**Product brief: six-axis welding robot arm**

**Who it is for**
- We repair and build steelwork at customers' sites and build our own equipment.
- Long repeated seams tie up our best welders. We want an arm that our crews can bring in, set up in a morning and repair themselves.

**What it is**
- A floor-standing six-axis arm for MIG/MAG welding, on its own stand, with torch and wire supply aboard.
- Control cabinet and welding source are separate.

**Targets**
- Payload 6 kg at the tool flange.
- Reach at least 1,200 mm from the waist axis to the flange face.
- Waist turns at least 150° each way.
- At least 150°/s on the three main axes and 300°/s on the three wrist axes.
- Repeats within ±0.2 mm.
- Remembers its position through two years switched off.

**Size, mass and standing**
- The stand may cover at most 650 × 650 mm of floor.
- At most 220 kg with a full spool.
- Stands on uneven floors. At rest it must stand free in every pose; for full-speed work it may be fixed to the floor.

**Safety**
- If control fails at full speed with 6 kg on, the three main axes must still come to rest at the end of their range. Any damage must be cheap to repair on site.

**Environment**
- 0 to 45 °C, grinding dust, weld spatter.

**Must fit**
- Tool flange to ISO 9409-1-40-4-M6.
- Foot: M16 on a 190 mm square, so that the arm can also go on site steelwork.
- 15 kg spools of 1.2 mm wire: 270 mm across, 100 mm wide, 52 mm bore.
- Our welding sources' hose package: 350 A at 60% duty, gas, 24 V.
- Cabinet supply 220 V, single phase.

**Volume and cost**
- 60 a year.
- Parts and labour below €16,000 each, without cabinet and source. Tooling must pay for itself within the first year.

## Design

**What the load does at full stretch**

I work out the static load for the arm stretched out level with 6 kg on it. I take 580 mm from shoulder to elbow, and a wrist centre 660 mm along and 140 mm above the elbow. The flange face lies 116 mm further on. Stretched, that is 580 + √(660² + 140²) + 116 = 1,371 mm.

My mass estimates are 9 kg for the upper arm, 25 kg for the elbow with its drives and wire feeder, 7 kg for the forearm and 3 kg for the wrist. The shoulder then holds (9 × 0.29 + 25 × 0.55 + 7 × 1.03 + 3 × 1.28 + 6 × 1.37) × 9.81 = 350 N m. The elbow holds about (7 × 0.45 + 3 × 0.70 + 6 × 0.79) × 9.81 = 98 N m. With the elbow lifted less, the feeder hangs further forward and adds up to an estimated 10% to both.

**Where 15 kg of wire goes**

Spool, holder and bracket weigh about 20 kg. On the elbow they would add 20 × 0.58 × 9.81 = 114 N m, more than the shoulder drive has to spare. On the floor, the wire would have to follow every turn of the waist. So the spool hangs behind the turret and turns with it. Only the four-roll feeder rides on the elbow, to keep the torch cable short.

**Standing free, and standing at speed**

I estimate 355 N m of tipping moment at rest. A 580 mm stand, with its feet on a 480 mm square, would hold 420 N m, and (420 − 355) / (1.371 − 0.240) = 57 N of pull on the flange would tip the arm. So the stand takes the full 650 mm, with the feet on a 550 mm square. It holds 420 × 275 / 240 = 481 N m, without counting the 14 kg that the wider plate adds.

Full acceleration asks about 750 N m, which no stand within the limit would hold. I give the levelling feet hollow M20 stems, down which an M10 floor anchor is drilled and set.

At rest it now takes (481 − 355) / (1.371 − 0.275) = 115 N of pull on the flange to tip the arm. Someone leaning on it can still do that. Until it is fixed down, a key switch in the cabinet keeps the drives at a creep, and a yellow sign on the upper arm tells people to keep off. That hazard stays open: a lock that holds the arm folded until it is anchored has to be added.

**Gears without lost motion**

An ordinary planetary gearbox with 3 arcminutes of play would let the flange move 1.2 mm at full reach. I use two-disc cycloidal sets of 119:1 at waist, shoulder and elbow, where stops and starts hit hardest, and strain wave units in the lighter wrist.

- Waist and shoulder: 4.8 N m × 119 × about 0.7 gives 400 N m, against 350 N m at the shoulder, or 385 at worst. That 4% margin rests on estimates: weighed links and the motor's rating at 45 °C must show whether a balancer is needed. The gear's peak is 1,029 N m.
- Elbow: 2.4 × 119 × 0.7 = 200 N m, against 98.
- Roll: 0.64 × 80 × 0.7 gives about 35 N m. Its output bearing takes 240 N m of tilt; I estimate 190 in the fastest move.
- Bend: 0.32 × 1.5 × 50 × 0.7, less the belt's loss, gives about 16 N m. The payload at the flange face asks 6 × 9.81 × 0.116 = 6.8.
- Twist: 0.32 × 50 × 0.7 = 11 N m, which holds 6 kg up to 187 mm off the axis.

At 175°/s the waist motor turns at 175 × 119 / 6 = 3,470 rpm, over its rated 3,000. The brief's 150°/s takes 2,975; the motor's top speed is to be confirmed.

**Links light enough for the shoulder**

Iron castings with the same walls would make the upper arm and elbow housing about 16 kg heavier and add some 60 N m, which takes the shoulder past 400. They are aluminium 6061, as is the turret.

The upper arm is a beam 100 mm wide and 47 mm deep, with a 56 × 36 mm cable channel. At the drive's peak it sees about 17 MPa. Six M10 screws drawn to 45 kN hold it at the shoulder by friction: 6 × 45 kN × 0.15 × 41 mm = 1,660 N m, against the peak's 1,029. In a runaway two dowels take the rest.

**A narrow wrist**

A bend motor in line with its reducer would reach about 182 mm from the wrist's middle. I lay it across the forearm tube, 165 mm behind the axis, and drive by a toothed belt of 16:24. The belt cover then ends at 122 mm. The roll motor sits in line inside the elbow box.

**Ending a runaway**

I estimate 224 J at the waist, 217 J at the shoulder and 64 J at the elbow. A rigid stop that gave 1 mm would push back with over 200 kN at the shoulder. Each of these three joints therefore has a cheap piece that yields, a degree past the controller's limit.

At the shoulder an aluminium block is crushed by about 10 mm, at 31 to 47 kN. The elbow has a smaller one. At the waist a steel finger bends. In normal use the finger must survive the drive's peak: 8.5 kN × 56 mm / 1,613 mm³ = 295 MPa, below the 345 MPa yield of S355 this thick.

**Cables that follow the joints**

The main motors sit in line with their gear sets and drive the cranks from inside, through an Oldham disc, which leaves no bore for cables. Hollow drives would need offset motors and another gear stage, against the cost aim. One 34 mm conduit runs outside instead: up from the pedestal, through the upper arm and round the elbow. Its loop at the waist has 790 mm free, where the ends of travel need 575.

Welding current, gas and feeder supply stay out of it. The hose package plugs into the feeder's own sockets, and insulators and a sleeve on the torch shank keep the current off the arm.

**Making sixty a year**

Moulds and a set of casting patterns would not pay back. The links are milled from billet, with pocket corners that an ordinary cutter leaves. Reducer cases and their output flanges are turned from 42CrMo4 bar. Steel plates and brackets are laser-cut, some then bent. The elbow and battery covers are printed in PA12.

The forearm's end flanges are separate rings shrunk on the tube, so that a drill reaches their screw seats. The pedestal is the exception: a hollow iron column suits sand casting, with 1.1° of draft and one simple pattern.

The main bought parts are servos with brakes and absolute encoders, ground gear sets, strain wave units, bearings, seals, feeder, torch and spool holder.

**Building it and opening it again**

Each main reducer is built upright on the bench, goes into its link whole, and its motor slides in from behind. The order is stand, pedestal, waist, turret, upper arm, elbow, forearm, wrist, then feeder, torch and spool. Four cable looms plug together on the way. A 3 mm key laid in facing notches finds each axis's zero.

The encoder cell sits under a cover outside the pedestal: 8.5 Ah / 0.4 mA = 21,250 hours. It is changed with the cabinet on, which then feeds the encoders.

**Check against the brief**

- Payload 6 kg: not shown at the shoulder, with 385 N m against 400. Met by static torque on every other axis, on estimated masses, with the load's centre up to 100 mm beyond the flange face (about 13 of the bend's 16 N m).
- Reach: met, 1,371 mm, with the elbow lifted 78° of its 80°.
- Waist: met, 165° each way.
- Speeds: met on the main axes and the twist within the motors' rated speed. For 300°/s roll and bend need 4,000 and 3,750 rpm, which their maker must confirm.
- Repeatability: to be tested.
- Memory: met, 2.4 years by calculation.
- Floor area: met, the stand covers 650 × 650 mm; the spool hangs out beyond it.
- Mass: to be weighed; about 204 kg estimated, against 220.
- Uneven floors: met by the levelling feet, with about 30 mm of travel. Standing free at rest: to be tested; the estimate is 355 N m against 481. Full speed needs the anchors.
- Runaway: not met where the controller couples limits or keeps torch and wrist off pedestal, stand and floor; the stops are to be tested.
- 0 to 45 °C, dust and spatter: to be tested.
- Tool flange, foot, spool and supply: met, with four M6 on a 40 mm circle, M16 on a 190 mm square, a 51 mm hub in a 305 mm cover, and 220 V servos.
- Hose package: open. The feeder has sockets for current, gas and control; I need your plug types, and the torch's duty at 350 A.
- Set-up in a morning: to be timed with a crew.
- Cost: not costed. Parts, labour and the pattern's payback over 60 pedestals have to be priced before release. Billet links, printed covers, a single pattern and outside cables serve it.

Trade-offs, and what stays open:
- The conduit bends to a radius of about 55 mm at the ends of travel, where three diameters would be 102. It is a wear part, but conduit and leads must pass a flex test at that radius, or get wider loops.
- The controller must couple two pairs of limits, to keep the feeder off the wire guide and the arm off the waist's stop. It must also keep torch and wrist off pedestal, stand and floor. If it fails, a runaway can strike any of these first. The shoulder's stop plate must be lengthened until guide and waist stop lie out of reach; its angles, and the range they cost, have to be worked out.
- The wrist axes have no hard stops. With the torch on, the program must keep its cable from winding up.
- Changing the waist motor means lifting the arm off the pedestal. It needs lifting eyes, placed for a folded pose that balances, still to be worked out.

The longer stop plate, the lifting eyes and the folding lock are not in the model that follows yet, and all must be before it is released. If a runaway drives torch or wrist into pedestal, stand or floor, would you accept paying for a torch and wrist parts?

design.py (build123d, millimetres) builds the pieces and their assembly, and ends with product, the parts list, where each made piece names the folder of its shop programs. Its other words: bodies: what moves as one, the first standing still; joins: how the copies of a body hold; joints: a tree, each at 0 in the pose drawn; holds_by: the pair that keeps a setting, or hand, or load; couples: gears, screws, belts and cables; cables: drawn only; order: each copy with the way it comes from, and how far; show: about six seconds of the product at work; stands: false if it is held, hung or bolted down; mounted: what a wall, door or bench holds; yearly: how many are made in a year; spec: the ratings, loads, sizes and flows of such a product; drives: what moves each axis; tools: tool points with their payload; unit: two parts of one bought reducer or screw. Part 1 of 6:

FILE: design.py
"""Six-axis MIG welding arm, 6 kg payload, on its stand, with wire spool, feeder and torch."""
from functools import cache
from math import cos, radians, sin, sqrt, tan
from types import SimpleNamespace as Sizes

from build123d import *


# ---------------------------------------------------------------- axes and pose
SHOULDER_HEIGHT = 515
UPPER_ARM = 580
ELBOW_OFFSET = 140
FOREARM = 660
ARM_LEAN = 19  # backward from upright
FOREARM_DROP = 18  # below level
WRIST_BEND = 57
WAIST_RANGE, SHOULDER_RANGE, ELBOW_RANGE = 165, (-70, 130), (-80, 83)  # each way; forward from upright; down from square

# ---------------------------------------------------------------- screws and fits
PITCH = {3: 0.5, 4: 0.7, 5: 0.8, 6: 1, 8: 1.25, 10: 1.5, 12: 1.75, 16: 2, 20: 2.5}
CLEARANCE = {3: 3.4, 4: 4.5, 5: 5.5, 6: 6.6, 8: 9, 10: 11, 12: 13.5, 16: 17.5, 20: 22}
COUNTERBORE = {3: 6, 4: 7.5, 5: 9.5, 6: 11, 8: 14, 10: 17}
CAP_HEAD = {3: (5.5, 2.5), 4: (7, 3), 5: (8.5, 4), 6: (10, 5), 8: (13, 6), 10: (16, 8), 12: (18, 10), 16: (24, 14)}  # ISO 4762: head, key
SUNK_HEAD = {3: (6.72, 2)}  # ISO 10642: head, key
WASHER = {5: (5.3, 10, 1), 8: (8.4, 16, 1.6), 10: (10.5, 20, 2)}  # ISO 7089: bore, outside, thickness
HEAVY_WASHER = (10.5, 25, 4)  # DIN 7349
NUT = {6: (10, 4), 8: (13, 6.8), 10: (16, 6.4), 20: (30, 10)}  # ISO 4017 heads, ISO 4032 and ISO 4035 nuts: flats, height
PILOT_PLAY, CASE_PLAY = 0.04, 0.2  # a reducer's case is centred by its pin ring, and the waist mount by its dowels
SHRINK = 0.1  # H7/u6; the flanges go on at 150 degrees C
PRESS, SLIP = 0.02, 0.03  # reamers under and over a dowel's size
LEAD_IN = 0.5
GASKET, GASKET_SET = 2, 1.6  # as cut, and squeezed
CLOCK_PIN, CLOCK_PIN_LONG = 4, 10  # sets the angle of a piloted flange
MARK, MARK_DEPTH, MARK_LONG = 3, 2, 5  # at an axis's zero, a 3 mm key lies in the notches of both its links
DOWEL_DEPTH = 10  # of a dowel in the link that it is pressed into

# ---------------------------------------------------------------- stand
STAND, STAND_THICK, STAND_TOP, STAND_CORNER = 650, 20, 90, 50
FEET_SPAN, FOOT_PAD, PAD_HOLE, PAD_HOLES_SPAN = 550, 100, 9, 76
STEM, STEM_BORE = 20, 11  # an M10 floor anchor is drilled and set from above, down the stem, which still turns on it to level
BLOCK_D, BLOCK_HIGH, BLOCK_CIRCLE = 76, 18, 60

# ---------------------------------------------------------------- pedestal, from the top of its foot
FOOT, FOOT_THICK, FOOT_CORNER, FOOT_BOLTS, FOOT_BLEND, FOOT_SPOT, SPOT_DEPTH = 232, 20, 12, 190, 12, 28, 2
COLUMN_D, COLUMN_HIGH, DRAFT = 217, 220, 1.1
COLUMN_BORE, COLUMN_REGISTER = (197, 178), (184, 36)  # at its foot and its top
MOUNT_D, MOUNT_THICK, MOUNT_CIRCLE, MOUNT_SINK = 238, 17, 200, 24
LOBE_AT, LOBE_ANGLE, LOBE_RADIUS = 112, 150, 20
MOUNT_DOWEL_ANGLE = 37.5  # two dowels, the second in a radial slot, keep the waist's zero when the mount is lifted for a motor change
EARTH_CIRCLE, EARTH_ANGLE = 156, 105  # under the waist mount, behind the connector plate
PANEL_FLAT, PANEL_MID, PANEL_W, PANEL_H, PANEL_THICK = 101, 104, 82, 172, 3
PANEL_WINDOW, PANEL_CORNER, PANEL_BOLTS = (58, 158), 7.5, (70, 156)
MOTOR_SOCKET = Sizes(row=46, hole=46, shell=49, flange=57, bolts=44.5, bolt=4)  # shell 32
ENCODER_SOCKET = Sizes(row=-5, hole=29, shell=32, flange=40, bolts=32, bolt=3)  # shell 22
BATTERY_ROW, BATTERY_ROOM, BATTERY_WALL, BATTERY_BOLTS = -52.5, (58, 48, 48), 2.5, 73  # outside the connector plate, over the board
CELL, CELL_CLIPS, CELL_CLIP, CELL_CATCH = (26.2, 50), 30, 6, 4  # ER26500
MEMORY_ROW, MEMORY_BUSH = -33.5, (4, 6, 3)
BOARD_ROW, BOARD, BOARD_CORNER, BOARD_BOLTS, BOARD_THICK, STANDOFF = -56, (54, 38), 4, (46, 30), 1.6, 8
CELL_PLUG, MEMORY_PLUG, STANDOFF_HOLE = (10, 13), (0, -13), 4.2  # on the board
OUTLET_FLAT, OUTLET_MID, OUTLET, OUTLET_HOLE, OUTLET_BOLTS, OUTLET_REACH = 104.5, 160, 60, 32, 50, 35
INLET_FLAT, INLET_MID, INLET_HIGH, INLET_ROWS, INLET_THREADS = 107.5, 140, 80, (18, -22), (20, 12)
NIPPLE_ACCESS = 14

# ---------------------------------------------------------------- servos, from the mounting face; the large ones have a tang and two sockets, the wrist's a key and leads
SERVO_130 = Sizes(side=130, corner=165, flange=13, pilot=(110, 6), circle=145, bolt=8, shaft=22, shoulder=8, tip=45, key=0, stator=78, brake=36, encoder=44, sockets=(58, 15), plugs=(23, 17))
SERVO_80 = Sizes(side=80, corner=104, flange=8, pilot=(70, 3), circle=90, bolt=5, shaft=19, shoulder=5, tip=40, key=0, stator=80, brake=36, encoder=30, sockets=(40, 12), plugs=(17, 12))
SERVO_60 = Sizes(side=60, corner=79, flange=6, pilot=(50, 3), circle=70, bolt=4, shaft=14, shoulder=4, tip=30, key=5, end=4, stator=62, brake=32, encoder=26, sockets=(23, 5), plugs=())
SERVO_40 = Sizes(side=40, corner=54, flange=5, pilot=(30, 2.5), circle=46, bolt=4, shaft=8, shoulder=5, tip=25, key=3, end=3, stator=52, brake=26, encoder=22, sockets=(15.5, 4), plugs=())
SERVO_FLAT = Sizes(side=60, corner=79, flange=6, pilot=(50, 3), circle=70, bolt=4, shaft=8, shoulder=4, tip=20, key=3, end=3, stator=34, brake=22, encoder=22, sockets=(22, 3.2), plugs=())
KEY_RISE, KEY_ROOM = {3: 1.2, 5: 2}, 0.3  # DIN 6885
TANG, TANG_PLAY, OLDHAM_D, OLDHAM_LONG, OLDHAM_GAP, OLDHAM_ROOM = 6, 0.02, 20, 16, 0.5, 1  # the room is between shaft and crank, all round
END_WASHER = {3: (11, 1), 4: (18, 1.5)}
SOCKET_NECK = 8
# In-line plug pairs, flat (long, wide, high) or round (long, d). Where two lie together they differ in shape, so that 220 V can't reach an encoder
LEAD_PLUGS, BRANCH_PLUG, TRUNK_PLUGS, SIGNAL_PLUG, BRAKE_PLUG = ((30, 10, 8), (30, 8)), (36, 14, 12), ((40, 22, 13), (40, 15)), (34, 10), (26, 8, 6)

# ---------------------------------------------------------------- cycloidal joints, from the pin ring's seat
PIN_RING, BEARING_AT, CASE_LIP, CASE_SINK, CRANK_AT, DISC, THROW = 28, 32, 4, 7, 2, 12, 0.5
FLANGE_PILOT, FLANGE_SPIGOT, FLANGE_REACH, KEEP_CIRCLE = 3, 42, 4, 60
CARRIER_AT, CRANK_FLOAT = CRANK_AT + 2 * DISC + 1, 0.2
CRANK_GRIP, CRANK_PLAY = Sizes(steel=0.02, aluminium=0.04), 0.01  # the load turns with the crank, so its floor bearing is tight in the link, and its tail slides in that bearing
SHIM = 0.5  # picked from 0.3 to 0.7, so that each ring of the output bearing is pinched by 0.02
LARGE = Sizes(d=170, circle=156, bolt=6, bolt_length=65, bearing=(100, 140, 16), seal=(110, 130, 8), bore=128, floor=26, servo=SERVO_130, servo_bolt=25,
              crank=(35, 55, 10), input_seal=(35, 47, 7), out_circle=82, out_angles=(49, 90, 131, 229, 270, 311), outlet=135, o_rings=(132, 142), mark=15,
              beam=90, sweep=[90 - angle for angle in reversed(SHOULDER_RANGE)], stop_pin=10, stop_circle=154, stop_pins=(200, 280), crush=(20, 30), out_pin=(10, 15), dowel=(8, 70), dowel_angle=255)
SMALL = Sizes(d=146, circle=134, bolt=5, bolt_length=60, bearing=(90, 115, 13), seal=(100, 120, 8), bore=106, floor=22, servo=SERVO_80, servo_bolt=16,
              crank=(30, 47, 9), input_seal=(30, 42, 7), out_circle=74, out_angles=(30, 90, 150, 210, 270, 330), outlet=225, o_rings=(110, 118), mark=-15,
              beam=-90, sweep=[angle - 90 for angle in ELBOW_RANGE], stop_pin=6, stop_circle=134, stop_pins=(45, 135), crush=(14, 20), out_pin=(8, 10), dowel=(6, 60), dowel_angle=75)
for joint in (LARGE, SMALL):
    joint.bearing_top = BEARING_AT + joint.bearing[2]
    joint.case_top = joint.bearing_top + CASE_LIP + joint.seal[2]
    joint.link = joint.case_top + 2
    joint.top = joint.link + FLANGE_PILOT
    joint.cam = joint.crank[0] + 20
    joint.seal_at = -joint.crank[2] - 1
CYCLO_RATIO = 119
WAIST_DOWEL, ARM_DOWEL, DOWEL_FLOAT, DOWEL_VENT = 30, 50, 1, 9  # the large outputs' dowels: their lengths, their room in their slots, and the hole over each
GREASE_LEVEL, GREASE_RISER = -9, 4  # grease goes in through the link's floor, past the discs and the output bearing, and out by the case's plug
WAIST_WAY, SHOULDER_WAY, ELBOW_WAY = Sizes(turn=-15, aside=0, riser=52), Sizes(turn=0, aside=-20, riser=52), Sizes(turn=0, aside=-17, riser=40)

# ---------------------------------------------------------------- end stops, a degree past the controller's limits
# Stretched out at full speed with 6 kg, links and rotor bring 224 J to the waist's stop, 217 J to the shoulder's and 64 J to the elbow's.
# Each stop bears its drive's peak torque unmarked. In a runaway, with drive and weight still pushing, one soft piece of it yields, and is then replaced:
#   at the waist a steel finger bends over by 16 mm (8 degrees) at 18 to 28 kN, or 3.4 kN m, which the mount's screws and dowels hold;
#   at the shoulder an aluminium block is crushed on the end of a steel arc, by 10.5 mm (7.5 degrees) at 31 to 47 kN, and at the elbow by 4 mm at 22 to 27 kN.
STOP_MARGIN, STOP_HALF, LUG_ROOT = 1, 32, 3.5  # degrees past the limit, and from the beam's middle to a block's face
CRUSH_HIGH, CRUSH_CORNER, CRUSH_THREAD, CRUSH_SCREW = 10, 1.5, 7, 16  # each joint gives its block's width and its length along the blow
STOP_PLATE, STOP_GAP, STOP_OVERHANG, STOP_BOLT_LENGTH, STOP_PIN_LONG, STOP_PIN_DEPTH = 12, 1, 3.5, 80, 24, 12
BUMPER_AT, BUMPER_ANGLE, BUMPER_LOBE, BUMPER_BOLTS = 121, 82.5, (108, 28), 80  # the waist's stop
BUMPER_THICK, BUMPER_FOOT, BUMPER_TENON, BUMPER_PLAY, BUMPER_CORNER = 20, (104, 25), (40, 6), 0.4, 3.5
FINGER_ROOT, FINGER_TIP, FINGER_BLEND, FINGER_HIGH, FINGER_HEAD = 22, 14, 6, 69, 14  # from the mount's underside
BUFFER_D, BUFFER_LONG, WAIST_LUG = 8, 20, (110, 129)  # the buffer softens a slow touch; the lug's flanks, from and to

# ---------------------------------------------------------------- strain wave joints, from the ring's seat
WAVE_RING, WAVE_TOP, WAVE_CAM = 25, 26, 10.5
ROLL = Sizes(d=105, circle=95, bolt=5, cup=63, hub=80, spigot=80, pilot=30, out_circle=52, out_bolt=5, pin_circle=52, floor=22, servo=SERVO_60, ratio=80)
TWIST = Sizes(d=64, circle=56, bolt=3, cup=43, hub=46, spigot=0, pilot=10, out_circle=18, out_bolt=3, pin_circle=34, floor=10, servo=SERVO_FLAT, ratio=50)
BEND = Sizes(d=80, flange=10, out_circle=72, pilot=30, body=62, length=34, circle=52, cup=43, shaft=30, bore=19, tip=44, pulley_circle=24.5, ratio=50)

# ---------------------------------------------------------------- turret, from the shoulder axis
WAIST_DISC_D, WAIST_DISC, WAIST_SPIGOT, TURRET_CIRCLE, TURRET_SINK = 170, 15, 50, 132, 3
TURRET_ANGLES = [side + step for side in (90, 270) for step in (-34, -19, 19, 34)]
TURRET_W, TURRET_TOP, TURRET_SHOULDER, TURRET_FRONT, TURRET_BACK = 190, 97, 35, -47, 45
BASE_DEPTH, BASE_THICK, BASE_CORNER, WAIST_SEAT = 146, 20, 8, 3.5
UPRIGHT_BOLTS, UPRIGHT_SINK, UPRIGHT_DOWELS = ((-82, -58, 58, 82), (-20, 30)), 9, ((-24, 42), 24)
WEB_POCKET, WEB_CORNER, WEB_DEPTH = 44, (89, -87), 15
MOTOR_POCKET = 140
LEAD_CHANNEL, GROMMET_LONG, GROMMET_BULGE = (24, 14), 32, 25.6  # across the base, to the shoulder's motor; its leads pass with their in-line plugs on
MAIN_LEADS, BRANCH_X = (10.5, 6), (-4, 6.5)  # power, encoder: their diameters, and where they lie in the channel
CONDUIT_D, HOLDER_D, HOLDER_LONG, HOLDER_FOOT, HOLDER_CLIPS, CLIP_W = 34, 44, 70, 36, (-31, 19), 6
HOLDER_STUD, HOLDER_BOSS, BRANCH_D = -19, 18, 24  # the holder is a tee, whose branch grips the shoulder's leads
STRAP_X, STRAP_THICK, STRAP_REACH, STRAP_RISE, STRAP_LEGS = (-39, -13), 4, 148, 17, (26, 46)
STRAP_HEEL, STRAP_BOLTS, STRAP_WING = -49, (-43, -31), 10  # the wing roofs the leads against spatter

# ---------------------------------------------------------------- spool, from the shoulder axis
SPOOL_AT, SPOOL_D, SPOOL_W, SPOOL_BORE, SPOOL_COVER, SPINDLE_CIRCLE = (-300, -55), 270, 100, 52, 310, 60
BOOM_Y, BOOM_THICK, BOOM_ROOT, BOOM_TIP, BOOM_KNEE, BOOM_ANGLE, BOOM_LONG = -51, 8, 78, 68, (-325, -42), 137, 196
BOOM_FLANGE, BOOM_BEND, BOOM_BOLTS = 44, 12, ((8, 32), (-20, -62))
BOOM_SPARE = (-223, -185), -21
GUIDE_BOLTS, GUIDE_AT, GUIDE_STRAP, GUIDE_THICK, GUIDE_INSET = (-22, 0, 22), 72, 32, 6, 14
GUIDE_D, GUIDE_LONG, GUIDE_HOLE, GUIDE_AIM, GUIDE_THREAD = 35, 100, 68, 71, 27
FUNNEL_BEND, FUNNEL_THREAD, FUNNEL_LONG = 70, 13, 21  # behind the guide: it bends the wire no tighter than the spool's core does
WIRE_WINDOW, WIRE_WINDOW_ANGLE = (60, 100, 12), 173  # in the cover: the wire clears it from full coil to empty, taut or bowed

# ---------------------------------------------------------------- upper arm, from the shoulder axis
ARM_W, SHOULDER_HUB, ELBOW_HUB = 100, 136, 122
LARGE.hub, SMALL.hub = SHOULDER_HUB, ELBOW_HUB
HUB_BACK, HUB_FACE, BEAM_BACK, BEAM_FACE = -64, -103, -75, -122
BEAM_ENDS, HUB_DISH = (55, 518), 112
CHANNEL_W, CHANNEL_ENDS, CHANNEL_DEPTH = 56, (62, 506), 36
HUB_SINK, HUB_SCOOP = 18, 26
# The hubs' screws are drawn to 45 kN, which is 126 MPa under their washers. Dry, the shoulder's faces then hold 1660 N m; a runaway into the stop puts the rest, 25 kN each, on its two dowels.
ARM_REBATE, ARM_REBATE_ENDS, ARM_REBATE_RADIUS = (9, 12), (100, 215), 10  # wide and deep, in the beam's back: it clears the waist while the stop gives
COVER_THICK, COVER_ROWS, COVER_BOLTS, COVER_SLOTS, COVER_SLOT = 3, (90, 280, 480), 78, (122, 448), 41  # the slots' closed ends, and their width
GUARD_WALL, GUARD_LIP, GUARD_LEG, GUARD_PINCH = 1.5, 4, 28, 0.2
ARM_SIGN, ARM_SIGN_ROW = (70, 100, 1), 365  # on the cover, between its middle screws and its upper slot
SADDLE_ROWS, SADDLE_BOLTS, SADDLE_W, SADDLE_THICK, ARM_EARTH = (208, 362), 46, 16, 1, (19, 265)  # far in, so that the conduit flexes in the channel too
HUB_HOLES, HUB_RIM_HOLES = 48, 108

# ---------------------------------------------------------------- elbow housing, from the elbow axis
BOX, BOX_REAR, BOX_FRONT, BOX_EDGE, FRONT_PLATE = 106, -88, 74, 3, 12
PLATE_FLATS, PLATE_FACE, PLATE_NECK = 156, -48, 11
BOX_BORE, BOX_ROOM, BOX_ROOM_CORNER, BOX_STEP, BOX_BOLTS = 84, 88, 20, -10, 88
CAP_END, CAP_KNEE, CAP_TIP, CAP_WALL, CAP_GRIP = -156, -115, 60, 3.5, 11.2
FITTING_AT, FITTING_THREAD, FITTING_LONG, FAR_RING = -22, 20, 11, (52, 160)
RING_AT, RING_TURN = (36, -93, 108), 50
JUNCTION_Y, JUNCTION_Z, JUNCTION_DEEP = (-40, 80), (23, 77), 52  # on the plate's rear flat, square-edged
JUNCTION_INLET, SWIVEL_THREAD, SWIVEL_BEND, SWIVEL_AIM = (-108, 56), 32, 30, 23
JUNCTION_END, JUNCTION_WALL, JUNCTION_FLOOR, JUNCTION_CORNER, JUNCTION_LID, JUNCTION_BOLTS = 10, 4, 5, 7.5, 3, (-20, 6)
JUNCTION_OUTLETS, MOTOR_GLAND_AT, SENSOR_GLAND_AT, SENSOR_BUSH = ((-116, 60), (-96, 39)), (50, 56), (-96, 62), (6, 12, 4)  # roll and wrist; y, z; x, y
SENSOR_THREAD, ELBOW_LEADS, GLAND_HOLES = 12, (8, 6), (-3.3, 4.3)  # power, encoder
ROLL_PLATE = 6
INDEX_W, INDEX_THICK, INDEX_RELIEF, INDEX_NOSE, INDEX_GAP = 16, 6, 1, 8, 0.5  # carries the roll's fixed notch over the reducer to the collar
INDEX_FOOT, INDEX_BOLTS, INDEX_DOWELS = (0, 72), (14, 26), (5, 66)

# ---------------------------------------------------------------- feeder, from the elbow axis
TRAY_X, TRAY_W, TRAY_HIGH, TRAY_THICK = (-226, 12), 164, 22, 4
TRAY_BOLTS, POSTS_X, POSTS_W, POST = ((-65, 0), 50), (-204, -18), 124, (24, 40)
FEEDER_BOX = ((-224, 10), (-20, 60), 433)
DOOR_X, DOOR_Y, DOOR_TOP = (-212, -58), -98, 359
WIRE_Y, WIRE_Z, ROLLS_X, ROLL_D = -66, 316, (-168, -98), 38
FEED_ARM, ROLL_PIN, FEEDER_BASE_BOLTS = (16, 21), 13, (-165, -88)  # the pressure arms' faces, from the feed plate's

# ---------------------------------------------------------------- forearm, from abreast of the elbow
COLLAR_D, COLLAR_LONG, COLLAR_FLOOR, COLLAR_BORE = 100, 24, 10, 62
TUBE_D, TUBE_BORE, TUBE_SEAT, TUBE_PILOT, TUBE_PILOT_LONG = 75, 60, 70, 66, 4
TUBE_KEY_AT, TUBE_KEY_LONG, TUBE_KEY_RISE = 6, 6, 1.5  # a pin in each seat, which the hot flange's keyway runs on
CONE_LONG, CONE_RIM, CONE_TIP, CONE_GRIP = 46, 16, 77, 12
ROOT = Sizes(d=100, circle=88, bolt=5, angles=range(0, 360, 45))
FRONT = Sizes(d=95, circle=85, bolt=4, angles=[a for a in range(0, 360, 45) if a != 90])  # the cable way takes the eighth screw's place
HUB_D, HUB_LONG, HUB_GAP, HUB_PAD, HUB_CAVITY, HUB_EDGE = 94, 26, 60, 64, 20, 2
TUBE_FITTING = 250

# ---------------------------------------------------------------- wrist drive, from the bend axis
CHEEK_IN, CHEEK_FLOOR, CHEEK_OUT, CHEEK_NOSE, CHEEK_TAIL, CHEEK_W = 50, 78, 98, 90, -209, 78
BELT_ROOM, BELT_NOSE, BELT_TAIL, BELT_COVER, BELT_COVER_TOP = 64, 74, -202, 22, 3
CHEEK_BOLTS, CHEEK_DOWELS, CABLE_WAY = (13, 36), 54, 15
BELT_PITCH, BELT_W, BELT_THICK, BELT_CENTRES, BELT_AT = 5, 9, 1.7, 165, 84.5
SMALL_TEETH, LARGE_TEETH = 16, 24
GROOVE_DEPTH, GROOVE_ROOT, GROOVE_TIP, GROOVE_FLARE, PITCH_LINE = 2.16, 1.56, 0.48, 7, 0.57  # HTD 5M: depth, radii, each flank's angle
PULLEY_W, PULLEY_RIM = 11, 1.5
MOTOR_WINDOW, SLIDE_PLATE, SLIDE_THICK, SLIDE_BOLTS, SLIDE_TRAVEL = (48, 44), (70, 62), 5, (54, 49), 3
WINDOW_CORNER, BOOT_WALL = 5.5, 3
SLEEVE_D, SLEEVE_BORE, SLEEVE_ENDS, SLEEVE_COLLAR, LEAD_GRIP = 18, 15, (31.5, 102), (22, 1.3), 8
LEAD_TRAY_AT, LEAD_TRAY_THICK, LEAD_TRAY_TAIL, LEAD_TRAY_LEGS = 20.5, 2, -130, (-45, -110)  # from the cheek's floor
LEAD_BEND = 14  # the radius on which the twist motor's leads turn out of their coil and arch into the sleeve

# ---------------------------------------------------------------- wrist and torch, from the bend axis
WRIST_W, WRIST_DEEP, WRIST_END, WRIST_EAVES, WRIST_RIDGE = 74, 76, 73, -42, (-56, 8)
WRIST_ROOM, WRIST_ROOM_CORNER, WRIST_ROOM_END, WRIST_BOLTS = 63, 11, -16, (62, 64)
BEND_SEAT_DEPTH = 3.5
WRIST_SPOT, WRIST_SPOT_HOLE = (63, -7), (3, 3.5)
NOSE_LONG, NOSE_SKIRT, NOSE_CORNER, NOSE_SINK = 22, 3, 5, 8  # before and behind the twist reducer's seat
TOOL_D, TOOL_THICK, TOOL_RECESS, TOOL_CIRCLE = 50, 14, (25, 10), 40  # ISO 9409-1-40-4-M6, with 7 of the recess free over the screw heads
TOOL_RIM = (72, 4.5)  # brings the twist's notch out past the reducer
PAD_D, PAD_FROM, PAD_TO, LEG_W, LEG_THICK = 72, 107, 130, 34, 17
ARM_SLOPE_FROM, ARM_KNEES = 52, (117, 136)
TORCH_AT, TORCH_TILT, TORCH_SHANK, TORCH_SLEEVE = (226, 120), 5, 30, 32
CLAMP_LONG, CLAMP_BACK, CLAMP_SIDE, CLAMP_EAR, CLAMP_SLIT, CLAMP_BOLTS = 32, 26, 21, 34, 2, 22
CLAMP_DOWELS, TORCH_KEY, TORCH_COLLAR, SLEEVE_STANDS = 20, (6, 4), (38, 5), 8
NECK_D, NECK_FROM, NECK_TO, NECK_RADIUS, NECK_BEND, NOZZLE_LONG = 18, 132, 168, 80, 35, 71

UP, DOWN = (Align.CENTER, Align.CENTER, Align.MIN), (Align.CENTER, Align.CENTER, Align.MAX)
FLIP = Rot(180, 0, 0)
TO_X, TO_BACK, TO_Y, TO_FRONT = Rot(0, 90, 0), Rot(0, -90, 0), Rot(-90, 0, 0), Rot(90, 0, 0)  # turn +z to +x, -x, +y, -y


# ================================================================ patterns and features
def spaced(count, first=0):
    return [first + 360 * k / count for k in range(count)]


def ring(circle, angles, z=0, turn=Location()):
    """Places on a bolt circle. The z axis of every place points out of the metal."""
    return [Rot(0, 0, a) * Pos(circle / 2, 0, z) * turn for a in angles]


def corners(wide, high, z=0):
    return [Pos(x * wide / 2, y * high / 2, z) for x in (-1, 1) for y in (-1, 1)]


def on(frame, places):
    return [frame * place for place in places]


def lifted(places, by):
    return [place * Pos(0, 0, by) for place in places]


def polar(radius, angle):
    return radius * cos(radians(angle)), radius * sin(radians(angle))


def holes(places, d, depth):
    with Locations(*places):
        Cylinder(d / 2, depth, align=DOWN, mode=Mode.SUBTRACT)


def tapped(places, m, depth):
    """Blind threads, with the tap drill two pitches deeper."""
    holes(places, m, depth)
    holes(places, m - PITCH[m], depth + 2 * PITCH[m])


def reamed(places, d, depth):
    """Blind dowel holes, with the drill a millimetre deeper."""
    holes(places, d, depth)
    holes(places, round(d) - 0.2, depth + 1)


def sunk(seats, m, grip, sink, d=None):
    """Counterbored screw holes, placed by the faces that the heads bear on."""
    holes(seats, CLEARANCE[m], grip)
    holes(lifted(seats, sink), d or COUNTERBORE[m], sink)


def seats(places, d, depth):
    """Bores that take a pilot or a dowel, with their lead-in."""
    holes(places, d, depth)
    with Locations(*places):
        Cone(d / 2, d / 2 + LEAD_IN, LEAD_IN, align=DOWN, mode=Mode.SUBTRACT)


def block(x, y, z, mode=Mode.ADD):
    with Locations((x[0], y[0], z[0])):
        Box(x[1] - x[0], y[1] - y[0], z[1] - z[0], align=Align.MIN, mode=mode)


def rod(place, d, length, mode=Mode.ADD):
    with Locations(place):
        Cylinder(d / 2, length, align=UP, mode=mode)


def outline(points):
    """The (radius, z) corners of a profile given as (diameter, z) or (diameter, z, chamfer)."""
    flat, out = [Vector(p[0] / 2, p[1]) for p in points], []
    for k, (point, here) in enumerate(zip(points, flat)):
        beside = (flat[k - 1], flat[(k + 1) % len(flat)])
        out += [here + (other - here).normalized() * point[2] for other in beside] if len(point) > 2 else [here]
    return [(round(p.X, 4), round(p.Y, 4)) for p in out]


def polygon(points):
    with BuildLine() as line:
        Polyline(*points, close=True)
    face = Face(line.wire())
    return face if face.normal_at().Z > 0 else -face


def turn(points, mode=Mode.ADD):
    revolve(Plane.XZ * polygon(outline(points)), Axis.Z, mode=mode)


def turned(points):
    with BuildPart() as part:
        turn(points)
    return part.part


def annulus(bore, d, z0, z1):
    return [(bore, z0), (d, z0), (d, z1), (bore, z1)]


def across(y):
    """The XZ plane at y; what is extruded from it grows toward -y."""
    return Plane.XZ.offset(-y)


def near(vertices, *points):
    return [v for v in vertices if any(abs(v.X - x) + abs(v.Y - y) < 0.01 for x, y in points)]


def zero_mark(mark):
    with BuildSketch(Plane(mark.place)) as slot:
        SlotCenterPoint((mark.long / 2, 0), (0, 0), MARK)
    extrude(slot.sketch, amount=-mark.deep, mode=Mode.SUBTRACT)


def rim_mark(face, d, angle, deep=MARK_LONG):
    """A notch in a rim, from the face beside it."""
    return Sizes(place=face * Rot(0, 0, angle) * Pos(d / 2 - MARK_DEPTH + MARK / 2, 0), long=MARK, deep=deep)


def face_mark(face, inner, outer, angle):
    """A groove across a face, which runs out at its edge."""
    return Sizes(place=face * Rot(0, 0, angle) * Pos(inner + MARK / 2, 0), long=outer - inner + 1, deep=MARK_DEPTH)


def keyway(servo, z0, z1):
    block((0, servo.shaft / 2 + KEY_RISE[servo.key] + KEY_ROOM), (-servo.key / 2, servo.key / 2), (z0, z1), Mode.SUBTRACT)


def bent_strip(points, thickness, radius=None):
    """The section of a strip whose middle runs through the points; its inner radius is one thickness, unless another is given."""
    with BuildSketch() as section:
        with BuildLine():
            FilletPolyline(*points, radius=(radius or thickness) + thickness / 2)
        trace(line_width=thickness)
    return section.sketch


# ================================================================ frames and screw patterns
PEDESTAL = Pos(0, 0, STAND_TOP + FOOT_THICK)
MOUNT_TOP = COLUMN_HIGH + MOUNT_THICK
WAIST = PEDESTAL * Pos(0, 0, MOUNT_TOP - MOUNT_SINK)
WAIST_TOP = LARGE.link + WAIST_DISC
BASE_UNDER = WAIST.position.Z + WAIST_TOP - SHOULDER_HEIGHT
BASE_TOP = BASE_UNDER + BASE_THICK
TURRET = Pos(0, 0, SHOULDER_HEIGHT)
ARM = TURRET * Rot(0, -ARM_LEAN, 0)
ELBOW = ARM * Pos(0, 0, UPPER_ARM) * Rot(0, ARM_LEAN + FOREARM_DROP, 0)
BEND_AXIS = ELBOW * Pos(FOREARM, 0, ELBOW_OFFSET)
WRIST = BEND_AXIS * Rot(0, WRIST_BEND, 0)

SHOULDER_SEAT = Pos(0, HUB_BACK + LARGE.link, 0) * TO_FRONT
ELBOW_SEAT = Pos(0, HUB_BACK + SMALL.link, 0) * TO_FRONT
PLATE_BACK = HUB_BACK + SMALL.link + SMALL.floor
ALONG = Pos(0, 0, ELBOW_OFFSET) * TO_X  # the forearm's axis in the elbow housing
ROLL_AT = BOX_FRONT + FRONT_PLATE + ROLL_PLATE
COLLAR_AT = ROLL_AT + WAVE_TOP
TUBE_FROM, TUBE_TO = COLLAR_AT + COLLAR_LONG, FOREARM - HUB_GAP - HUB_LONG
HUB_MID = -HUB_GAP - HUB_LONG / 2
BOX_TOP = ELBOW_OFFSET + BOX / 2
TWIST_AT = WRIST_END + NOSE_SKIRT
TOOL_AT = TWIST_AT + WAVE_TOP
TOOL_FACE = TOOL_AT + TOOL_THICK
BEND_SEAT = Pos(0, WRIST_DEEP / 2, 0) * TO_Y
BEND_MOTOR = Pos(-BELT_CENTRES, CHEEK_FLOOR, 0) * TO_Y * Rot(0, 0, 180)
TORCH = Pos(TORCH_AT[0], 0, TORCH_AT[1]) * Rot(0, 90 + TORCH_TILT, 0)  # z runs to the neck, x to the bracket

FEET = corners(FEET_SPAN, FEET_SPAN, STAND_TOP - STAND_THICK - BLOCK_HIGH)
STEMS = corners(FEET_SPAN, FEET_SPAN)
BLOCK_SCREWS = ring(BLOCK_CIRCLE, spaced(4), 7, FLIP)
BLOCK_THREADS = [stem * screw for stem in STEMS for screw in ring(BLOCK_CIRCLE, spaced(4))]
FOOT_SCREWS = corners(FOOT_BOLTS, FOOT_BOLTS)
MOUNT_SCREWS = ring(MOUNT_CIRCLE, spaced(8, LOBE_ANGLE)[1:])
LOBE = ring(2 * LOBE_AT, [LOBE_ANGLE])[0]
MOUNT_DOWELS = ring(MOUNT_CIRCLE, spaced(2, MOUNT_DOWEL_ANGLE))
MOUNT_SLOT = MOUNT_DOWELS[1] * Pos(0, 0, COLUMN_HIGH - DOWEL_DEPTH - DOWEL_FLOAT)  # its floor
BUMPER_SEAT = ring(2 * BUMPER_AT, [BUMPER_ANGLE], MOUNT_SINK - MOUNT_THICK)[0]
BUMPER_SCREWS = [Pos(0, y * BUMPER_BOLTS / 2) for y in (-1, 1)]
BUFFER = Pos(0, -BUFFER_LONG / 2, FINGER_HIGH - FINGER_HEAD / 2) * TO_Y
EARTH_SEAT = ring(EARTH_CIRCLE, [EARTH_ANGLE], -LARGE.floor, FLIP)[0]
PANEL_FACE = Pos(0, PANEL_FLAT, PANEL_MID) * TO_Y * Rot(0, 0, 180)
PANEL = PANEL_FACE * Pos(0, 0, GASKET_SET)
PANEL_SCREWS = [Pos(x * PANEL_BOLTS[0] / 2, y * PANEL_BOLTS[1] / 2) for x in (-1, 1) for y in (-1, 0, 1)]
BATTERY = Pos(0, BATTERY_ROW, PANEL_THICK)
BATTERY_SCREWS = [Pos(x * BATTERY_BOLTS / 2, 0) for x in (-1, 1)]
CELL_AXIS = BATTERY_ROOM[2] - CELL[0] / 2 - BATTERY_WALL
MEMORY_MOUTH = Pos(0, MEMORY_ROW, PANEL_THICK)
STANDOFFS = on(Pos(0, BOARD_ROW), corners(*BOARD_BOLTS))
BOARD_SEAT = Pos(0, BOARD_ROW, STANDOFF) * Rot(0, 0, 180)
OUTLET_FACE = Pos(0, -OUTLET_FLAT, OUTLET_MID) * TO_FRONT
INLET_FACE = Pos(-INLET_FLAT, 0, INLET_MID) * TO_BACK
INLETS = [INLET_FACE * Pos(-row, 0) for row in INLET_ROWS]  # signals, brake release
NIPPLE_HOLE = ring(COLUMN_D + 2, [WAIST_WAY.turn], MOUNT_TOP - MOUNT_SINK + GREASE_LEVEL, TO_X)[0]

TURRET_SCREWS = ring(TURRET_CIRCLE, TURRET_ANGLES)
TURRET_DOWEL = ring(TURRET_CIRCLE, [0])
BASE_MID = BASE_UNDER + BASE_THICK / 2
BRANCH_Z = BASE_TOP - LEAD_CHANNEL[1] / 2
GROMMETS = [Pos(0, side * (BASE_DEPTH - GROMMET_LONG) / 2, BASE_TOP) for side in (-1, 1)]
UPRIGHT_SCREWS = [Pos(x, y, BASE_UNDER + UPRIGHT_SINK) * FLIP for x in UPRIGHT_BOLTS[0] for y in UPRIGHT_BOLTS[1]]
UPRIGHT_PINS = [Pos(x, UPRIGHT_DOWELS[1], BASE_TOP) for x in UPRIGHT_DOWELS[0]]
STRAP_SCREWS = [Pos(x, -BASE_DEPTH / 2, BASE_MID) * TO_FRONT for x in STRAP_BOLTS]
TURRET_HOLDER = Pos(0, -STRAP_REACH, BASE_MID) * TO_FRONT
HOLDER_SEAT, DRIVER_HOLE = TURRET_HOLDER * Pos(0, HOLDER_STUD), TURRET_HOLDER * Pos(STRAP_BOLTS[1], 0)
BOOM_SCREWS = [Pos(-TURRET_W / 2, y, z) * TO_BACK for y in BOOM_BOLTS[0] for z in BOOM_BOLTS[1]]
BOOM_SPARES = [Pos(x, BOOM_Y, BOOM_SPARE[1]) * TO_FRONT for x in BOOM_SPARE[0]]
SPINDLE = Pos(SPOOL_AT[0], BOOM_Y + BOOM_THICK, SPOOL_AT[1]) * TO_Y
SPINDLE_SCREWS = [*ring(SPINDLE_CIRCLE, spaced(3, 270), 0, FLIP), FLIP]
GUIDE = Pos(BOOM_KNEE[0], BOOM_Y + BOOM_THICK, BOOM_KNEE[1]) * Rot(0, -BOOM_ANGLE, 0) * Pos(BOOM_LONG - GUIDE_INSET, 0, 0) * TO_Y * Rot(0, 0, -90)  # x runs along the strap
GUIDE_SCREWS = [Pos(x, 0) * FLIP for x in GUIDE_BOLTS]
GUIDE_BLOCK = GUIDE * Pos(GUIDE_AT, 0, GUIDE_THICK) * Rot(0, 0, BOOM_ANGLE + 90 - GUIDE_AIM)

SHOULDER_OUT, ELBOW_OUT = SHOULDER_SEAT, Pos(0, 0, UPPER_ARM) * ELBOW_SEAT  # the reducers' outputs in the upper arm
COVER_SCREWS = [Pos(x * COVER_BOLTS / 2, BEAM_FACE, row) * TO_FRONT for row in COVER_ROWS for x in (-1, 1)]
ARM_COVER = Pos(0, BEAM_FACE, 0) * TO_FRONT
SLOT_ENDS = [Pos(0, COVER_SLOTS[0] - COVER_SLOT / 2) * Rot(0, 0, 180), Pos(0, COVER_SLOTS[1] + COVER_SLOT / 2)]  # each slot runs out along y
CHANNEL_FLOOR = BEAM_FACE + CHANNEL_DEPTH
SADDLES = [Pos(0, CHANNEL_FLOOR, row) * TO_FRONT for row in SADDLE_ROWS]
SADDLE_SCREWS = [Pos(x * SADDLE_BOLTS / 2, 0) for x in (-1, 1)]
ARM_EARTH_SEAT = Pos(ARM_EARTH[0], CHANNEL_FLOOR, ARM_EARTH[1]) * TO_FRONT

CAP_FACE = ALONG * Pos(0, 0, BOX_REAR) * FLIP
CAP_SCREWS = corners(BOX_BOLTS, BOX_BOLTS)
BOX_FITTING = Pos(FITTING_AT, BOX / 2, ELBOW_OFFSET) * TO_Y
RING_DROP = CONDUIT_D / 2 + 8
RING_STUDS = [Pos(RING_AT[0], -BOX / 2, RING_AT[2] + RING_DROP) * TO_FRONT, Pos(FAR_RING[0], BOX / 2, FAR_RING[1]) * TO_Y * Rot(0, 0, 180)]
JUNCTION = Pos(-PLATE_FLATS / 2, sum(JUNCTION_Y) / 2, sum(JUNCTION_Z) / 2) * TO_BACK
JUNCTION_SIZE = JUNCTION_Z[1] - JUNCTION_Z[0], JUNCTION_Y[1] - JUNCTION_Y[0]
JUNCTION_ROOM = JUNCTION_SIZE[0] - 2 * JUNCTION_WALL, JUNCTION_SIZE[1] - 2 * JUNCTION_END, JUNCTION_CORNER
JUNCTION_RIM = JUNCTION * Pos(0, 0, JUNCTION_DEEP)
JUNCTION_SCREWS = [Pos(-PLATE_FLATS / 2, y, sum(JUNCTION_Z) / 2) * TO_BACK for y in JUNCTION_BOLTS]
LID_SCREWS = corners(*(side - JUNCTION_END for side in JUNCTION_SIZE))
SWIVEL_SEAT = Pos(JUNCTION_INLET[0], JUNCTION_Y[0], JUNCTION_INLET[1]) * TO_FRONT * Rot(0, 0, 90 + SWIVEL_AIM)
ROLL_OUTLET, WRIST_OUTLET = (Pos(x, JUNCTION_Y[1], z) * TO_Y for x, z in JUNCTION_OUTLETS)
MOTOR_GLAND, SENSOR_GLAND = Pos(-PLATE_FLATS / 2, *MOTOR_GLAND_AT) * TO_X, Pos(*SENSOR_GLAND_AT, JUNCTION_Z[1])
TRAY_BUSH = Pos(*SENSOR_GLAND_AT, BOX_TOP + TRAY_THICK)
TRAY_SCREWS = [Pos(x, y * TRAY_BOLTS[1] / 2, BOX_TOP) for x in TRAY_BOLTS[0] for y in (-1, 1)]
POSTS = [Pos(x, y * POSTS_W / 2, BOX_TOP + TRAY_THICK) for x in POSTS_X for y in (-1, 1)]
FEEDER_UNDER = BOX_TOP + TRAY_THICK + POST[1]
INDEX_SCREWS, INDEX_PINS = ([Pos(x, BOX / 2, ELBOW_OFFSET) * TO_Y for x in row] for row in (INDEX_BOLTS, INDEX_DOWELS))

CHEEK_SCREWS = on(Pos(HUB_MID, CHEEK_IN, 0) * TO_Y, corners(*CHEEK_BOLTS))
CHEEK_PINS = [Pos(HUB_MID, CHEEK_IN, z * CHEEK_DOWELS / 2) * TO_Y for z in (-1, 1)]
BELT_COVER_SCREWS = [Pos(x, CHEEK_OUT, side * z) * TO_Y for x, z in (polar(41, 45), (-95, 37), (-188, 36)) for side in (-1, 1)]
SLIDE_SCREWS = corners(*SLIDE_BOLTS)
BEND_OUT_ANGLES = [middle + step for middle in (0, 180) for step in (-45, -15, 15, 45)]
NOSE_SCREWS = corners(*WRIST_BOLTS)
TOOL_SCREWS = ring(TOOL_CIRCLE, spaced(4, 45))
TOOL_DOWEL = ring(TOOL_CIRCLE, [0])
CLAMP_SCREWS = [Pos(CLAMP_BACK, y * CLAMP_BOLTS / 2, 0) * TO_X for y in (-1, 1)]
CLAMP_PINS = [Pos(CLAMP_BACK, side * CLAMP_BOLTS / 2, side * CLAMP_DOWELS / 2) * TO_X for side in (-1, 1)]
LEAD_TRAY = Pos(0, CHEEK_FLOOR, 0) * TO_Y
LEAD_TRAY_SCREWS = [Pos(x, 0) for x in LEAD_TRAY_LEGS]
PINCH_SCREW = Pos(-CLAMP_SIDE + 6, (TORCH_SLEEVE / 2 + CLAMP_EAR) / 2, 0) * TO_BACK


def socket_screws(socket):
    return on(Pos(0, socket.row, PANEL_THICK), corners(socket.bolts, socket.bolts))


def case_screws(joint, z, stop=None):
    """All twelve; or those that also hold the stop plate, or the rest."""
    first, last = joint.stop_pins
    return ring(joint.circle, [a for a in spaced(12) if stop is None or (first < a < last) == stop], z)


def output_screws(joint, z):
    return ring(joint.out_circle, joint.out_angles, z)


def output_dowels(joint, z):
    """Two seats. At waist and shoulder both take a round dowel, which keys the joint; at the elbow one takes a diamond pin."""
    return ring(joint.out_circle, spaced(2), z)


def slot_end(dowel_long):
    return LARGE.bearing_top - LARGE.out_pin[1] + dowel_long + DOWEL_FLOAT / 2


def dowel_slots(dowel_long, frame=Location()):
    """The spigot centres a large output, so its dowels lie in short radial slots and bear only across them."""
    with BuildSketch() as slots:
        with PolarLocations(LARGE.out_circle / 2, 2):
            SlotCenterToCenter(DOWEL_FLOAT, LARGE.out_pin[0] + SLIP)
    extrude(frame * Pos(0, 0, LARGE.bearing_top) * slots.sketch, amount=slot_end(dowel_long) - LARGE.bearing_top, mode=Mode.SUBTRACT)


def keep_screws(z):
    return ring(KEEP_CIRCLE, spaced(2, 15), z)


def stop_pins(joint):
    return ring(joint.stop_circle, joint.stop_pins, joint.case_top)


def case_dowel(joint, z):
    """It clocks pin ring and case, and so the case's zero notch, to their link."""
    return ring(joint.circle, [joint.dowel_angle], z)


def stop_faces(joint):
    """Frames on the joint's axis: x runs out along a crush block's face, and the sign tells to which side of y it looks."""
    return [(Rot(0, 0, joint.beam + side * STOP_HALF), side) for side in (-1, 1)]


def crush_seats(joint):
    return [face * Pos(joint.hub / 2 + STOP_GAP + joint.crush[0] / 2, -side * joint.crush[1] / 2, joint.link + HUB_BACK - BEAM_BACK) * FLIP for face, side in stop_faces(joint)]


def grease_outlet(joint):
    """The seat of the plug, which comes out while grease goes in."""
    return ring(joint.d - CASE_PLAY, [joint.outlet], joint.bearing_top + CASE_LIP / 2, TO_X)[0]


for route, seat, outside in ((WAIST_WAY, Location(), COLUMN_REGISTER[0] / 2), (SHOULDER_WAY, SHOULDER_SEAT, TURRET_W / 2), (ELBOW_WAY, ELBOW_SEAT, PLATE_FLATS / 2)):
    route.line = seat * Rot(0, 0, route.turn) * Pos(0, route.aside)
    route.mouth, route.long = route.line * Pos(outside, 0, GREASE_LEVEL) * TO_X, outside - route.riser + GREASE_RISER


def servo_screws(servo, z=0):
    return ring(servo.circle, spaced(4, 45), z, FLIP)


def wave_screws(unit, z):
    return ring(unit.circle, spaced(8, 22.5), z)


def wave_output(unit, z):
    return ring(unit.out_circle, spaced(8, 22.5), z)


def wave_pin(unit, z):
    return ring(unit.pin_circle, [180], z)[0]


def flange_pin(end, z=0):
    return ring(end.circle, [22.5], z)[0]


def case_mark(joint):
    return face_mark(Pos(0, 0, joint.case_top), joint.seal[1] / 2 + 2, joint.d / 2, joint.mark)


WAIST_MARK = rim_mark(Pos(0, 0, LARGE.link) * FLIP, WAIST_DISC_D, -LARGE.mark)
ARM_MARKS = [rim_mark(frame * Pos(0, 0, joint.link) * FLIP, d, -joint.mark) for frame, joint, d in ((SHOULDER_OUT, LARGE, SHOULDER_HUB), (ELBOW_OUT, SMALL, ELBOW_HUB))]
COLLAR_MARK = rim_mark(FLIP, COLLAR_D, -90, INDEX_NOSE)
INDEX_MARK = Sizes(place=Pos(COLLAR_AT + MARK, COLLAR_D / 2 + INDEX_GAP, ELBOW_OFFSET) * TO_FRONT, long=INDEX_NOSE, deep=(BOX - COLLAR_D) / 2 + INDEX_THICK)
CHEEK_MARK, WRIST_MARK = rim_mark(Pos(0, CHEEK_IN, 0) * TO_FRONT, CHEEK_NOSE, 0), face_mark(BEND_SEAT, CHEEK_NOSE / 2 - MARK_DEPTH, WRIST_END, 0)
NOSE_MARK, TOOL_MARK = rim_mark(Pos(0, 0, NOSE_LONG), TOOL_RIM[0], 90), rim_mark(FLIP, TOOL_RIM[0], -90)

# ================================================================ stand and pedestal
def make_stand_plate():
    with BuildPart() as plate:
        with BuildSketch(Plane.XY.offset(-STAND_THICK)) as square:
            Rectangle(STAND, STAND)
            chamfer(square.vertices(), STAND_CORNER)
        extrude(amount=STAND_THICK)
        holes(FOOT_SCREWS, 16, STAND_THICK)
        holes(STEMS, CLEARANCE[STEM], STAND_THICK)
        holes(BLOCK_THREADS, 6, STAND_THICK)
    return plate.part


FOOT_BLOCK = [(STEM, 0), (BLOCK_D, 0, 1), (BLOCK_D, BLOCK_HIGH, LEAD_IN), (STEM, BLOCK_HIGH)]


def make_foot_block():
    with BuildPart() as foot_block:
        turn(FOOT_BLOCK)
        sunk(BLOCK_SCREWS, 6, BLOCK_HIGH, 7)
    return foot_block.part


def pedestal_casting(stock=0):
    """The column and its foot as cast, with so much stock under it and over it."""
    slope, low, high = tan(radians(DRAFT)), -FOOT_THICK - stock, COLUMN_HIGH + stock
    root, taper = COLUMN_D / 2 + slope * COLUMN_HIGH, (COLUMN_BORE[0] - COLUMN_BORE[1]) / 2 / (COLUMN_HIGH + FOOT_THICK)
    with BuildPart() as casting:
        with BuildSketch(Plane.XZ) as wall:
            add(polygon([(COLUMN_BORE[0] / 2 + taper * stock, low), (FOOT, low), (FOOT, 0), (root, 0), (root - slope * high, high), (COLUMN_BORE[1] / 2 - taper * stock, high)]))
            fillet(near(wall.vertices(), (root, 0)), FOOT_BLEND)
        revolve(axis=Axis.Z)
        with BuildSketch(Plane.XY.offset(low)) as square:
            Rectangle(FOOT + 2 * slope * stock, FOOT + 2 * slope * stock)
            chamfer(square.vertices(), FOOT_CORNER)
        extrude(amount=high - low, taper=DRAFT, mode=Mode.INTERSECT)
    return casting.part


def make_pedestal():
    with BuildPart() as pedestal:
        add(pedestal_casting())
        seats([Pos(0, 0, COLUMN_HIGH)], *COLUMN_REGISTER)
        sunk(lifted(FOOT_SCREWS, -SPOT_DEPTH), 16, FOOT_THICK, FOOT_BLEND, FOOT_SPOT)
        tapped(lifted(MOUNT_SCREWS, COLUMN_HIGH), 8, 16)
        reamed(lifted(MOUNT_DOWELS[:1], COLUMN_HIGH), 8 + SLIP, DOWEL_DEPTH + DOWEL_FLOAT)
        with BuildSketch(Plane(MOUNT_SLOT)):
            SlotCenterToCenter(DOWEL_FLOAT, 8 + SLIP)
        extrude(amount=DOWEL_DEPTH + DOWEL_FLOAT, mode=Mode.SUBTRACT)
        with BuildSketch(Plane(PANEL_FACE)):
            Rectangle(COLUMN_D, PANEL_H + 4)
        with BuildSketch(Plane(OUTLET_FACE)):
            Rectangle(COLUMN_D, OUTLET + 4)
        with BuildSketch(Plane(INLET_FACE)):
            Rectangle(INLET_HIGH, COLUMN_D)
        extrude(amount=15, mode=Mode.SUBTRACT)
        with BuildSketch(Plane(PANEL_FACE)):
            RectangleRounded(*PANEL_WINDOW, PANEL_CORNER)
        extrude(amount=-20, mode=Mode.SUBTRACT)
        tapped(on(PANEL_FACE, PANEL_SCREWS), 4, 7.5)
        holes([OUTLET_FACE], OUTLET_HOLE, 20)
        tapped(on(OUTLET_FACE, corners(OUTLET_BOLTS, OUTLET_BOLTS)), 5, 8.5)
        for place, thread_d in zip(INLETS, INLET_THREADS):
            holes([place], thread_d, 20)
        holes([NIPPLE_HOLE], NIPPLE_ACCESS, 20)
    return pedestal.part


def reducer_seat(joint, frame, depth, grease, grip):
    """What a link needs for a cycloidal joint: the pin ring's bore, and in its floor the seats of crank bearing, seal and motor, and the grease way."""
    servo, motor_face, bearing_floor = joint.servo, frame * Pos(0, 0, -joint.floor), -joint.crank[2] - CRANK_FLOAT
    seats([frame * Pos(0, 0, depth)], joint.d, depth)
    seats([frame], joint.crank[1] - grip, -bearing_floor)
    seats([frame * Pos(0, 0, bearing_floor)], joint.input_seal[1], bearing_floor - joint.seal_at + joint.input_seal[2])
    holes([frame], joint.input_seal[1] - 6, joint.floor)
    seats([motor_face * FLIP], servo.pilot[0], servo.pilot[1] + 0.5)
    tapped(on(frame, case_screws(joint, 0)), joint.bolt, STOP_BOLT_LENGTH - joint.case_top - STOP_PLATE + CASE_SINK + 1.6 * PITCH[joint.bolt])
    reamed(on(frame, case_dowel(joint, 0)), joint.dowel[0] - PRESS, DOWEL_DEPTH)
    tapped(on(motor_face, servo_screws(servo)), servo.bolt, joint.servo_bolt - servo.flange + 1.6 * PITCH[servo.bolt])
    holes([grease.mouth], 6, 8)
    holes([grease.mouth], 6 - PITCH[6], grease.long)
    holes([grease.line * Pos(grease.riser, 0)], GREASE_RISER, -GREASE_LEVEL)


BUMPER_NOTCH = BUMPER_TENON[0] + BUMPER_PLAY, -BUMPER_THICK / 2 - BUMPER_CORNER  # its width, and its back


def make_waist_mount():
    under = MOUNT_SINK - MOUNT_THICK
    with BuildPart() as mount:
        with BuildSketch(Plane.XY.offset(under)) as rim:
            Circle(MOUNT_D / 2)
            with Locations(LOBE):
                Circle(LOBE_RADIUS)
            with Locations(BUMPER_SEAT * Pos(0, 0, -under)):
                SlotOverall(*BUMPER_LOBE, rotation=90)
            fillet([v for v in rim.vertices() if abs(Vector(v).length - MOUNT_D / 2) < 0.01 and v.Y > 1], 25)
        extrude(amount=MOUNT_THICK)
        turn([(0, -LARGE.floor), (COLUMN_REGISTER[0] - CASE_PLAY, -LARGE.floor, 1), (COLUMN_REGISTER[0] - CASE_PLAY, under), (0, under)])
        reducer_seat(LARGE, Location(), MOUNT_SINK, WAIST_WAY, CRANK_GRIP.steel)
        holes(lifted(MOUNT_SCREWS, MOUNT_SINK), CLEARANCE[8], MOUNT_THICK)
        reamed([place * FLIP for place in lifted(MOUNT_DOWELS, under)], 8 - PRESS, DOWEL_DEPTH)
        holes(lifted([LOBE], MOUNT_SINK), 10, MOUNT_THICK)
        holes(on(BUMPER_SEAT, lifted(BUMPER_SCREWS, MOUNT_THICK)), CLEARANCE[10], MOUNT_THICK)
        with BuildSketch(Plane(BUMPER_SEAT * Pos(BUMPER_NOTCH[1], 0))):
            RectangleRounded(2 * BUMPER_THICK, BUMPER_NOTCH[0], BUMPER_CORNER, align=(Align.MIN, Align.CENTER))
        extrude(amount=MOUNT_THICK, mode=Mode.SUBTRACT)
        tapped([EARTH_SEAT], 5, 9.5)
    return mount.part


def make_waist_stop_block():  # its foot lies under the mount, its tenon in the mount's notch, and its finger stands in the lug's way
    (foot, under), (tenon, root) = BUMPER_FOOT, BUMPER_TENON
    half = [(foot / 2, -under), (foot / 2, 0), (tenon / 2, 0), (tenon / 2, root), (FINGER_ROOT / 2, root), (FINGER_TIP / 2, FINGER_HIGH - FINGER_HEAD), (FINGER_TIP / 2, FINGER_HIGH)]
    with BuildPart() as bumper:
        with BuildSketch(Plane.YZ) as side:
            add(polygon(half + [(-y, z) for y, z in reversed(half)]))
            fillet(near(side.vertices(), (FINGER_ROOT / 2, root), (-FINGER_ROOT / 2, root), (foot / 2, -under), (-foot / 2, -under)), FINGER_BLEND)
        extrude(amount=BUMPER_THICK / 2, both=True)
        holes(BUMPER_SCREWS, 10, under)
        rod(BUFFER, BUFFER_D, BUFFER_LONG, Mode.SUBTRACT)
    return bumper.part


def make_connector_plate():
    with BuildPart() as plate:
        with BuildSketch():
            RectangleRounded(PANEL_W, PANEL_H, 6)
        extrude(amount=PANEL_THICK)
        holes(lifted(PANEL_SCREWS, PANEL_THICK), CLEARANCE[4], PANEL_THICK)
        for socket in (MOTOR_SOCKET, ENCODER_SOCKET):
            holes([Pos(0, socket.row, PANEL_THICK)], socket.hole, PANEL_THICK)
            holes(socket_screws(socket), socket.bolt, PANEL_THICK)
        holes(on(BATTERY, BATTERY_SCREWS), 3, PANEL_THICK)
        holes([MEMORY_MOUTH], MEMORY_BUSH[1], PANEL_THICK)
        holes(lifted(STANDOFFS, PANEL_THICK), STANDOFF_HOLE, PANEL_THICK)
    return plate.part


def make_battery_cover():  # the cell clips into it, and is changed without opening the pedestal
    (wide, high, deep), wall, d = BATTERY_ROOM, BATTERY_WALL, CELL[0]
    with BuildPart() as cover:
        with BuildSketch():
            RectangleRounded(wide + 2 * wall, high + 2 * wall, 2 * wall)
        extrude(amount=deep + wall)
        fillet(cover.edges().group_by(Axis.Z)[-1], wall)
        with BuildSketch():
            SlotCenterToCenter(BATTERY_BOLTS, 8)
        extrude(amount=3)
        with BuildSketch():
            RectangleRounded(wide, high, wall)
        extrude(amount=deep, mode=Mode.SUBTRACT)
        with BuildSketch(*(Plane.YZ.offset(x * CELL_CLIPS / 2) for x in (-1, 1))):
            with Locations((0, CELL_AXIS)):
                Circle(d / 2 + 2)
                Rectangle(d / 2, deep - CELL_AXIS, align=(Align.CENTER, Align.MIN))
                Circle(d / 2, mode=Mode.SUBTRACT)
            Rectangle(high, 2 * (CELL_AXIS - CELL_CATCH), mode=Mode.SUBTRACT)
        extrude(amount=CELL_CLIP / 2, both=True)
        holes(lifted(BATTERY_SCREWS, 3), CLEARANCE[3], 3)
    return cover.part


def make_connector_gasket():
    with BuildPart() as gasket:
        with BuildSketch():
            RectangleRounded(PANEL_W, PANEL_H, 6)
            RectangleRounded(*PANEL_WINDOW, PANEL_CORNER, mode=Mode.SUBTRACT)
        extrude(amount=GASKET)
        holes(lifted(PANEL_SCREWS, GASKET), CLEARANCE[4], GASKET)
    return gasket.part


def make_battery_board():
    with BuildPart() as board:
        with BuildSketch():
            RectangleRounded(*BOARD, BOARD_CORNER)
        extrude(amount=BOARD_THICK)
        holes(corners(*BOARD_BOLTS, BOARD_THICK), 3.2, BOARD_THICK)
    return board.part


# ================================================================ cycloidal reducers
def case_profile(joint):
    outer, seal, lip = joint.bearing[1], joint.seal[1], joint.bearing_top + CASE_LIP
    d, shoulder = joint.d - CASE_PLAY, outer - joint.bearing[2] + 4
    return [(outer, PIN_RING, 1), (d, PIN_RING, LEAD_IN), (d, joint.case_top, LEAD_IN), (seal, joint.case_top, LEAD_IN), (seal, lip), (shoulder, lip), (shoulder, joint.bearing_top), (outer, joint.bearing_top)]


def reducer_case(joint):
    with BuildPart() as case:
        turn(case_profile(joint))
        sunk(case_screws(joint, joint.case_top - CASE_SINK), joint.bolt, joint.case_top, CASE_SINK, CAP_HEAD[joint.bolt][0] + 0.5)
        reamed(stop_pins(joint), joint.stop_pin - PRESS, STOP_PIN_DEPTH)
        holes(case_dowel(joint, joint.case_top), joint.dowel[0] + SLIP, joint.case_top)
        outlet = [grease_outlet(joint)]
        holes(lifted(outlet, 0.5), 6, 8.5)
        holes(outlet, 5, 10)
        holes(outlet, 3, 24)
        zero_mark(case_mark(joint))
    return case.part


def make_large_case():
    return reducer_case(LARGE)


def make_small_case():
    return reducer_case(SMALL)


def stop_plate(joint):  # an arc round the arm's hub, which three of the case's screws and two pins hold
    first, last = joint.sweep[1] + STOP_MARGIN + STOP_HALF, joint.sweep[0] - STOP_MARGIN - STOP_HALF + 360
    top = joint.case_top + STOP_PLATE
    with BuildPart() as plate:
        with BuildSketch(Plane.XY.offset(joint.case_top)):
            Circle(joint.d / 2 + STOP_OVERHANG)
            Circle(joint.hub / 2 + STOP_GAP, mode=Mode.SUBTRACT)
            add(polygon([(0, 0), *(polar(joint.d, first + (last - first) * k / 4) for k in range(5))]), mode=Mode.INTERSECT)
        extrude(amount=STOP_PLATE)
        holes(lifted(stop_pins(joint), STOP_PLATE), joint.stop_pin + SLIP, STOP_PLATE)
        holes(case_screws(joint, top, True), CLEARANCE[joint.bolt], STOP_PLATE)
        with BuildSketch(Plane.XY.offset(top)):
            with Locations(*(seat * Pos(-10, 0) for seat in case_screws(joint, 0, True))):
                SlotCenterToCenter(20, 2 * joint.bolt)
        extrude(amount=-CASE_SINK, mode=Mode.SUBTRACT)
    return plate.part
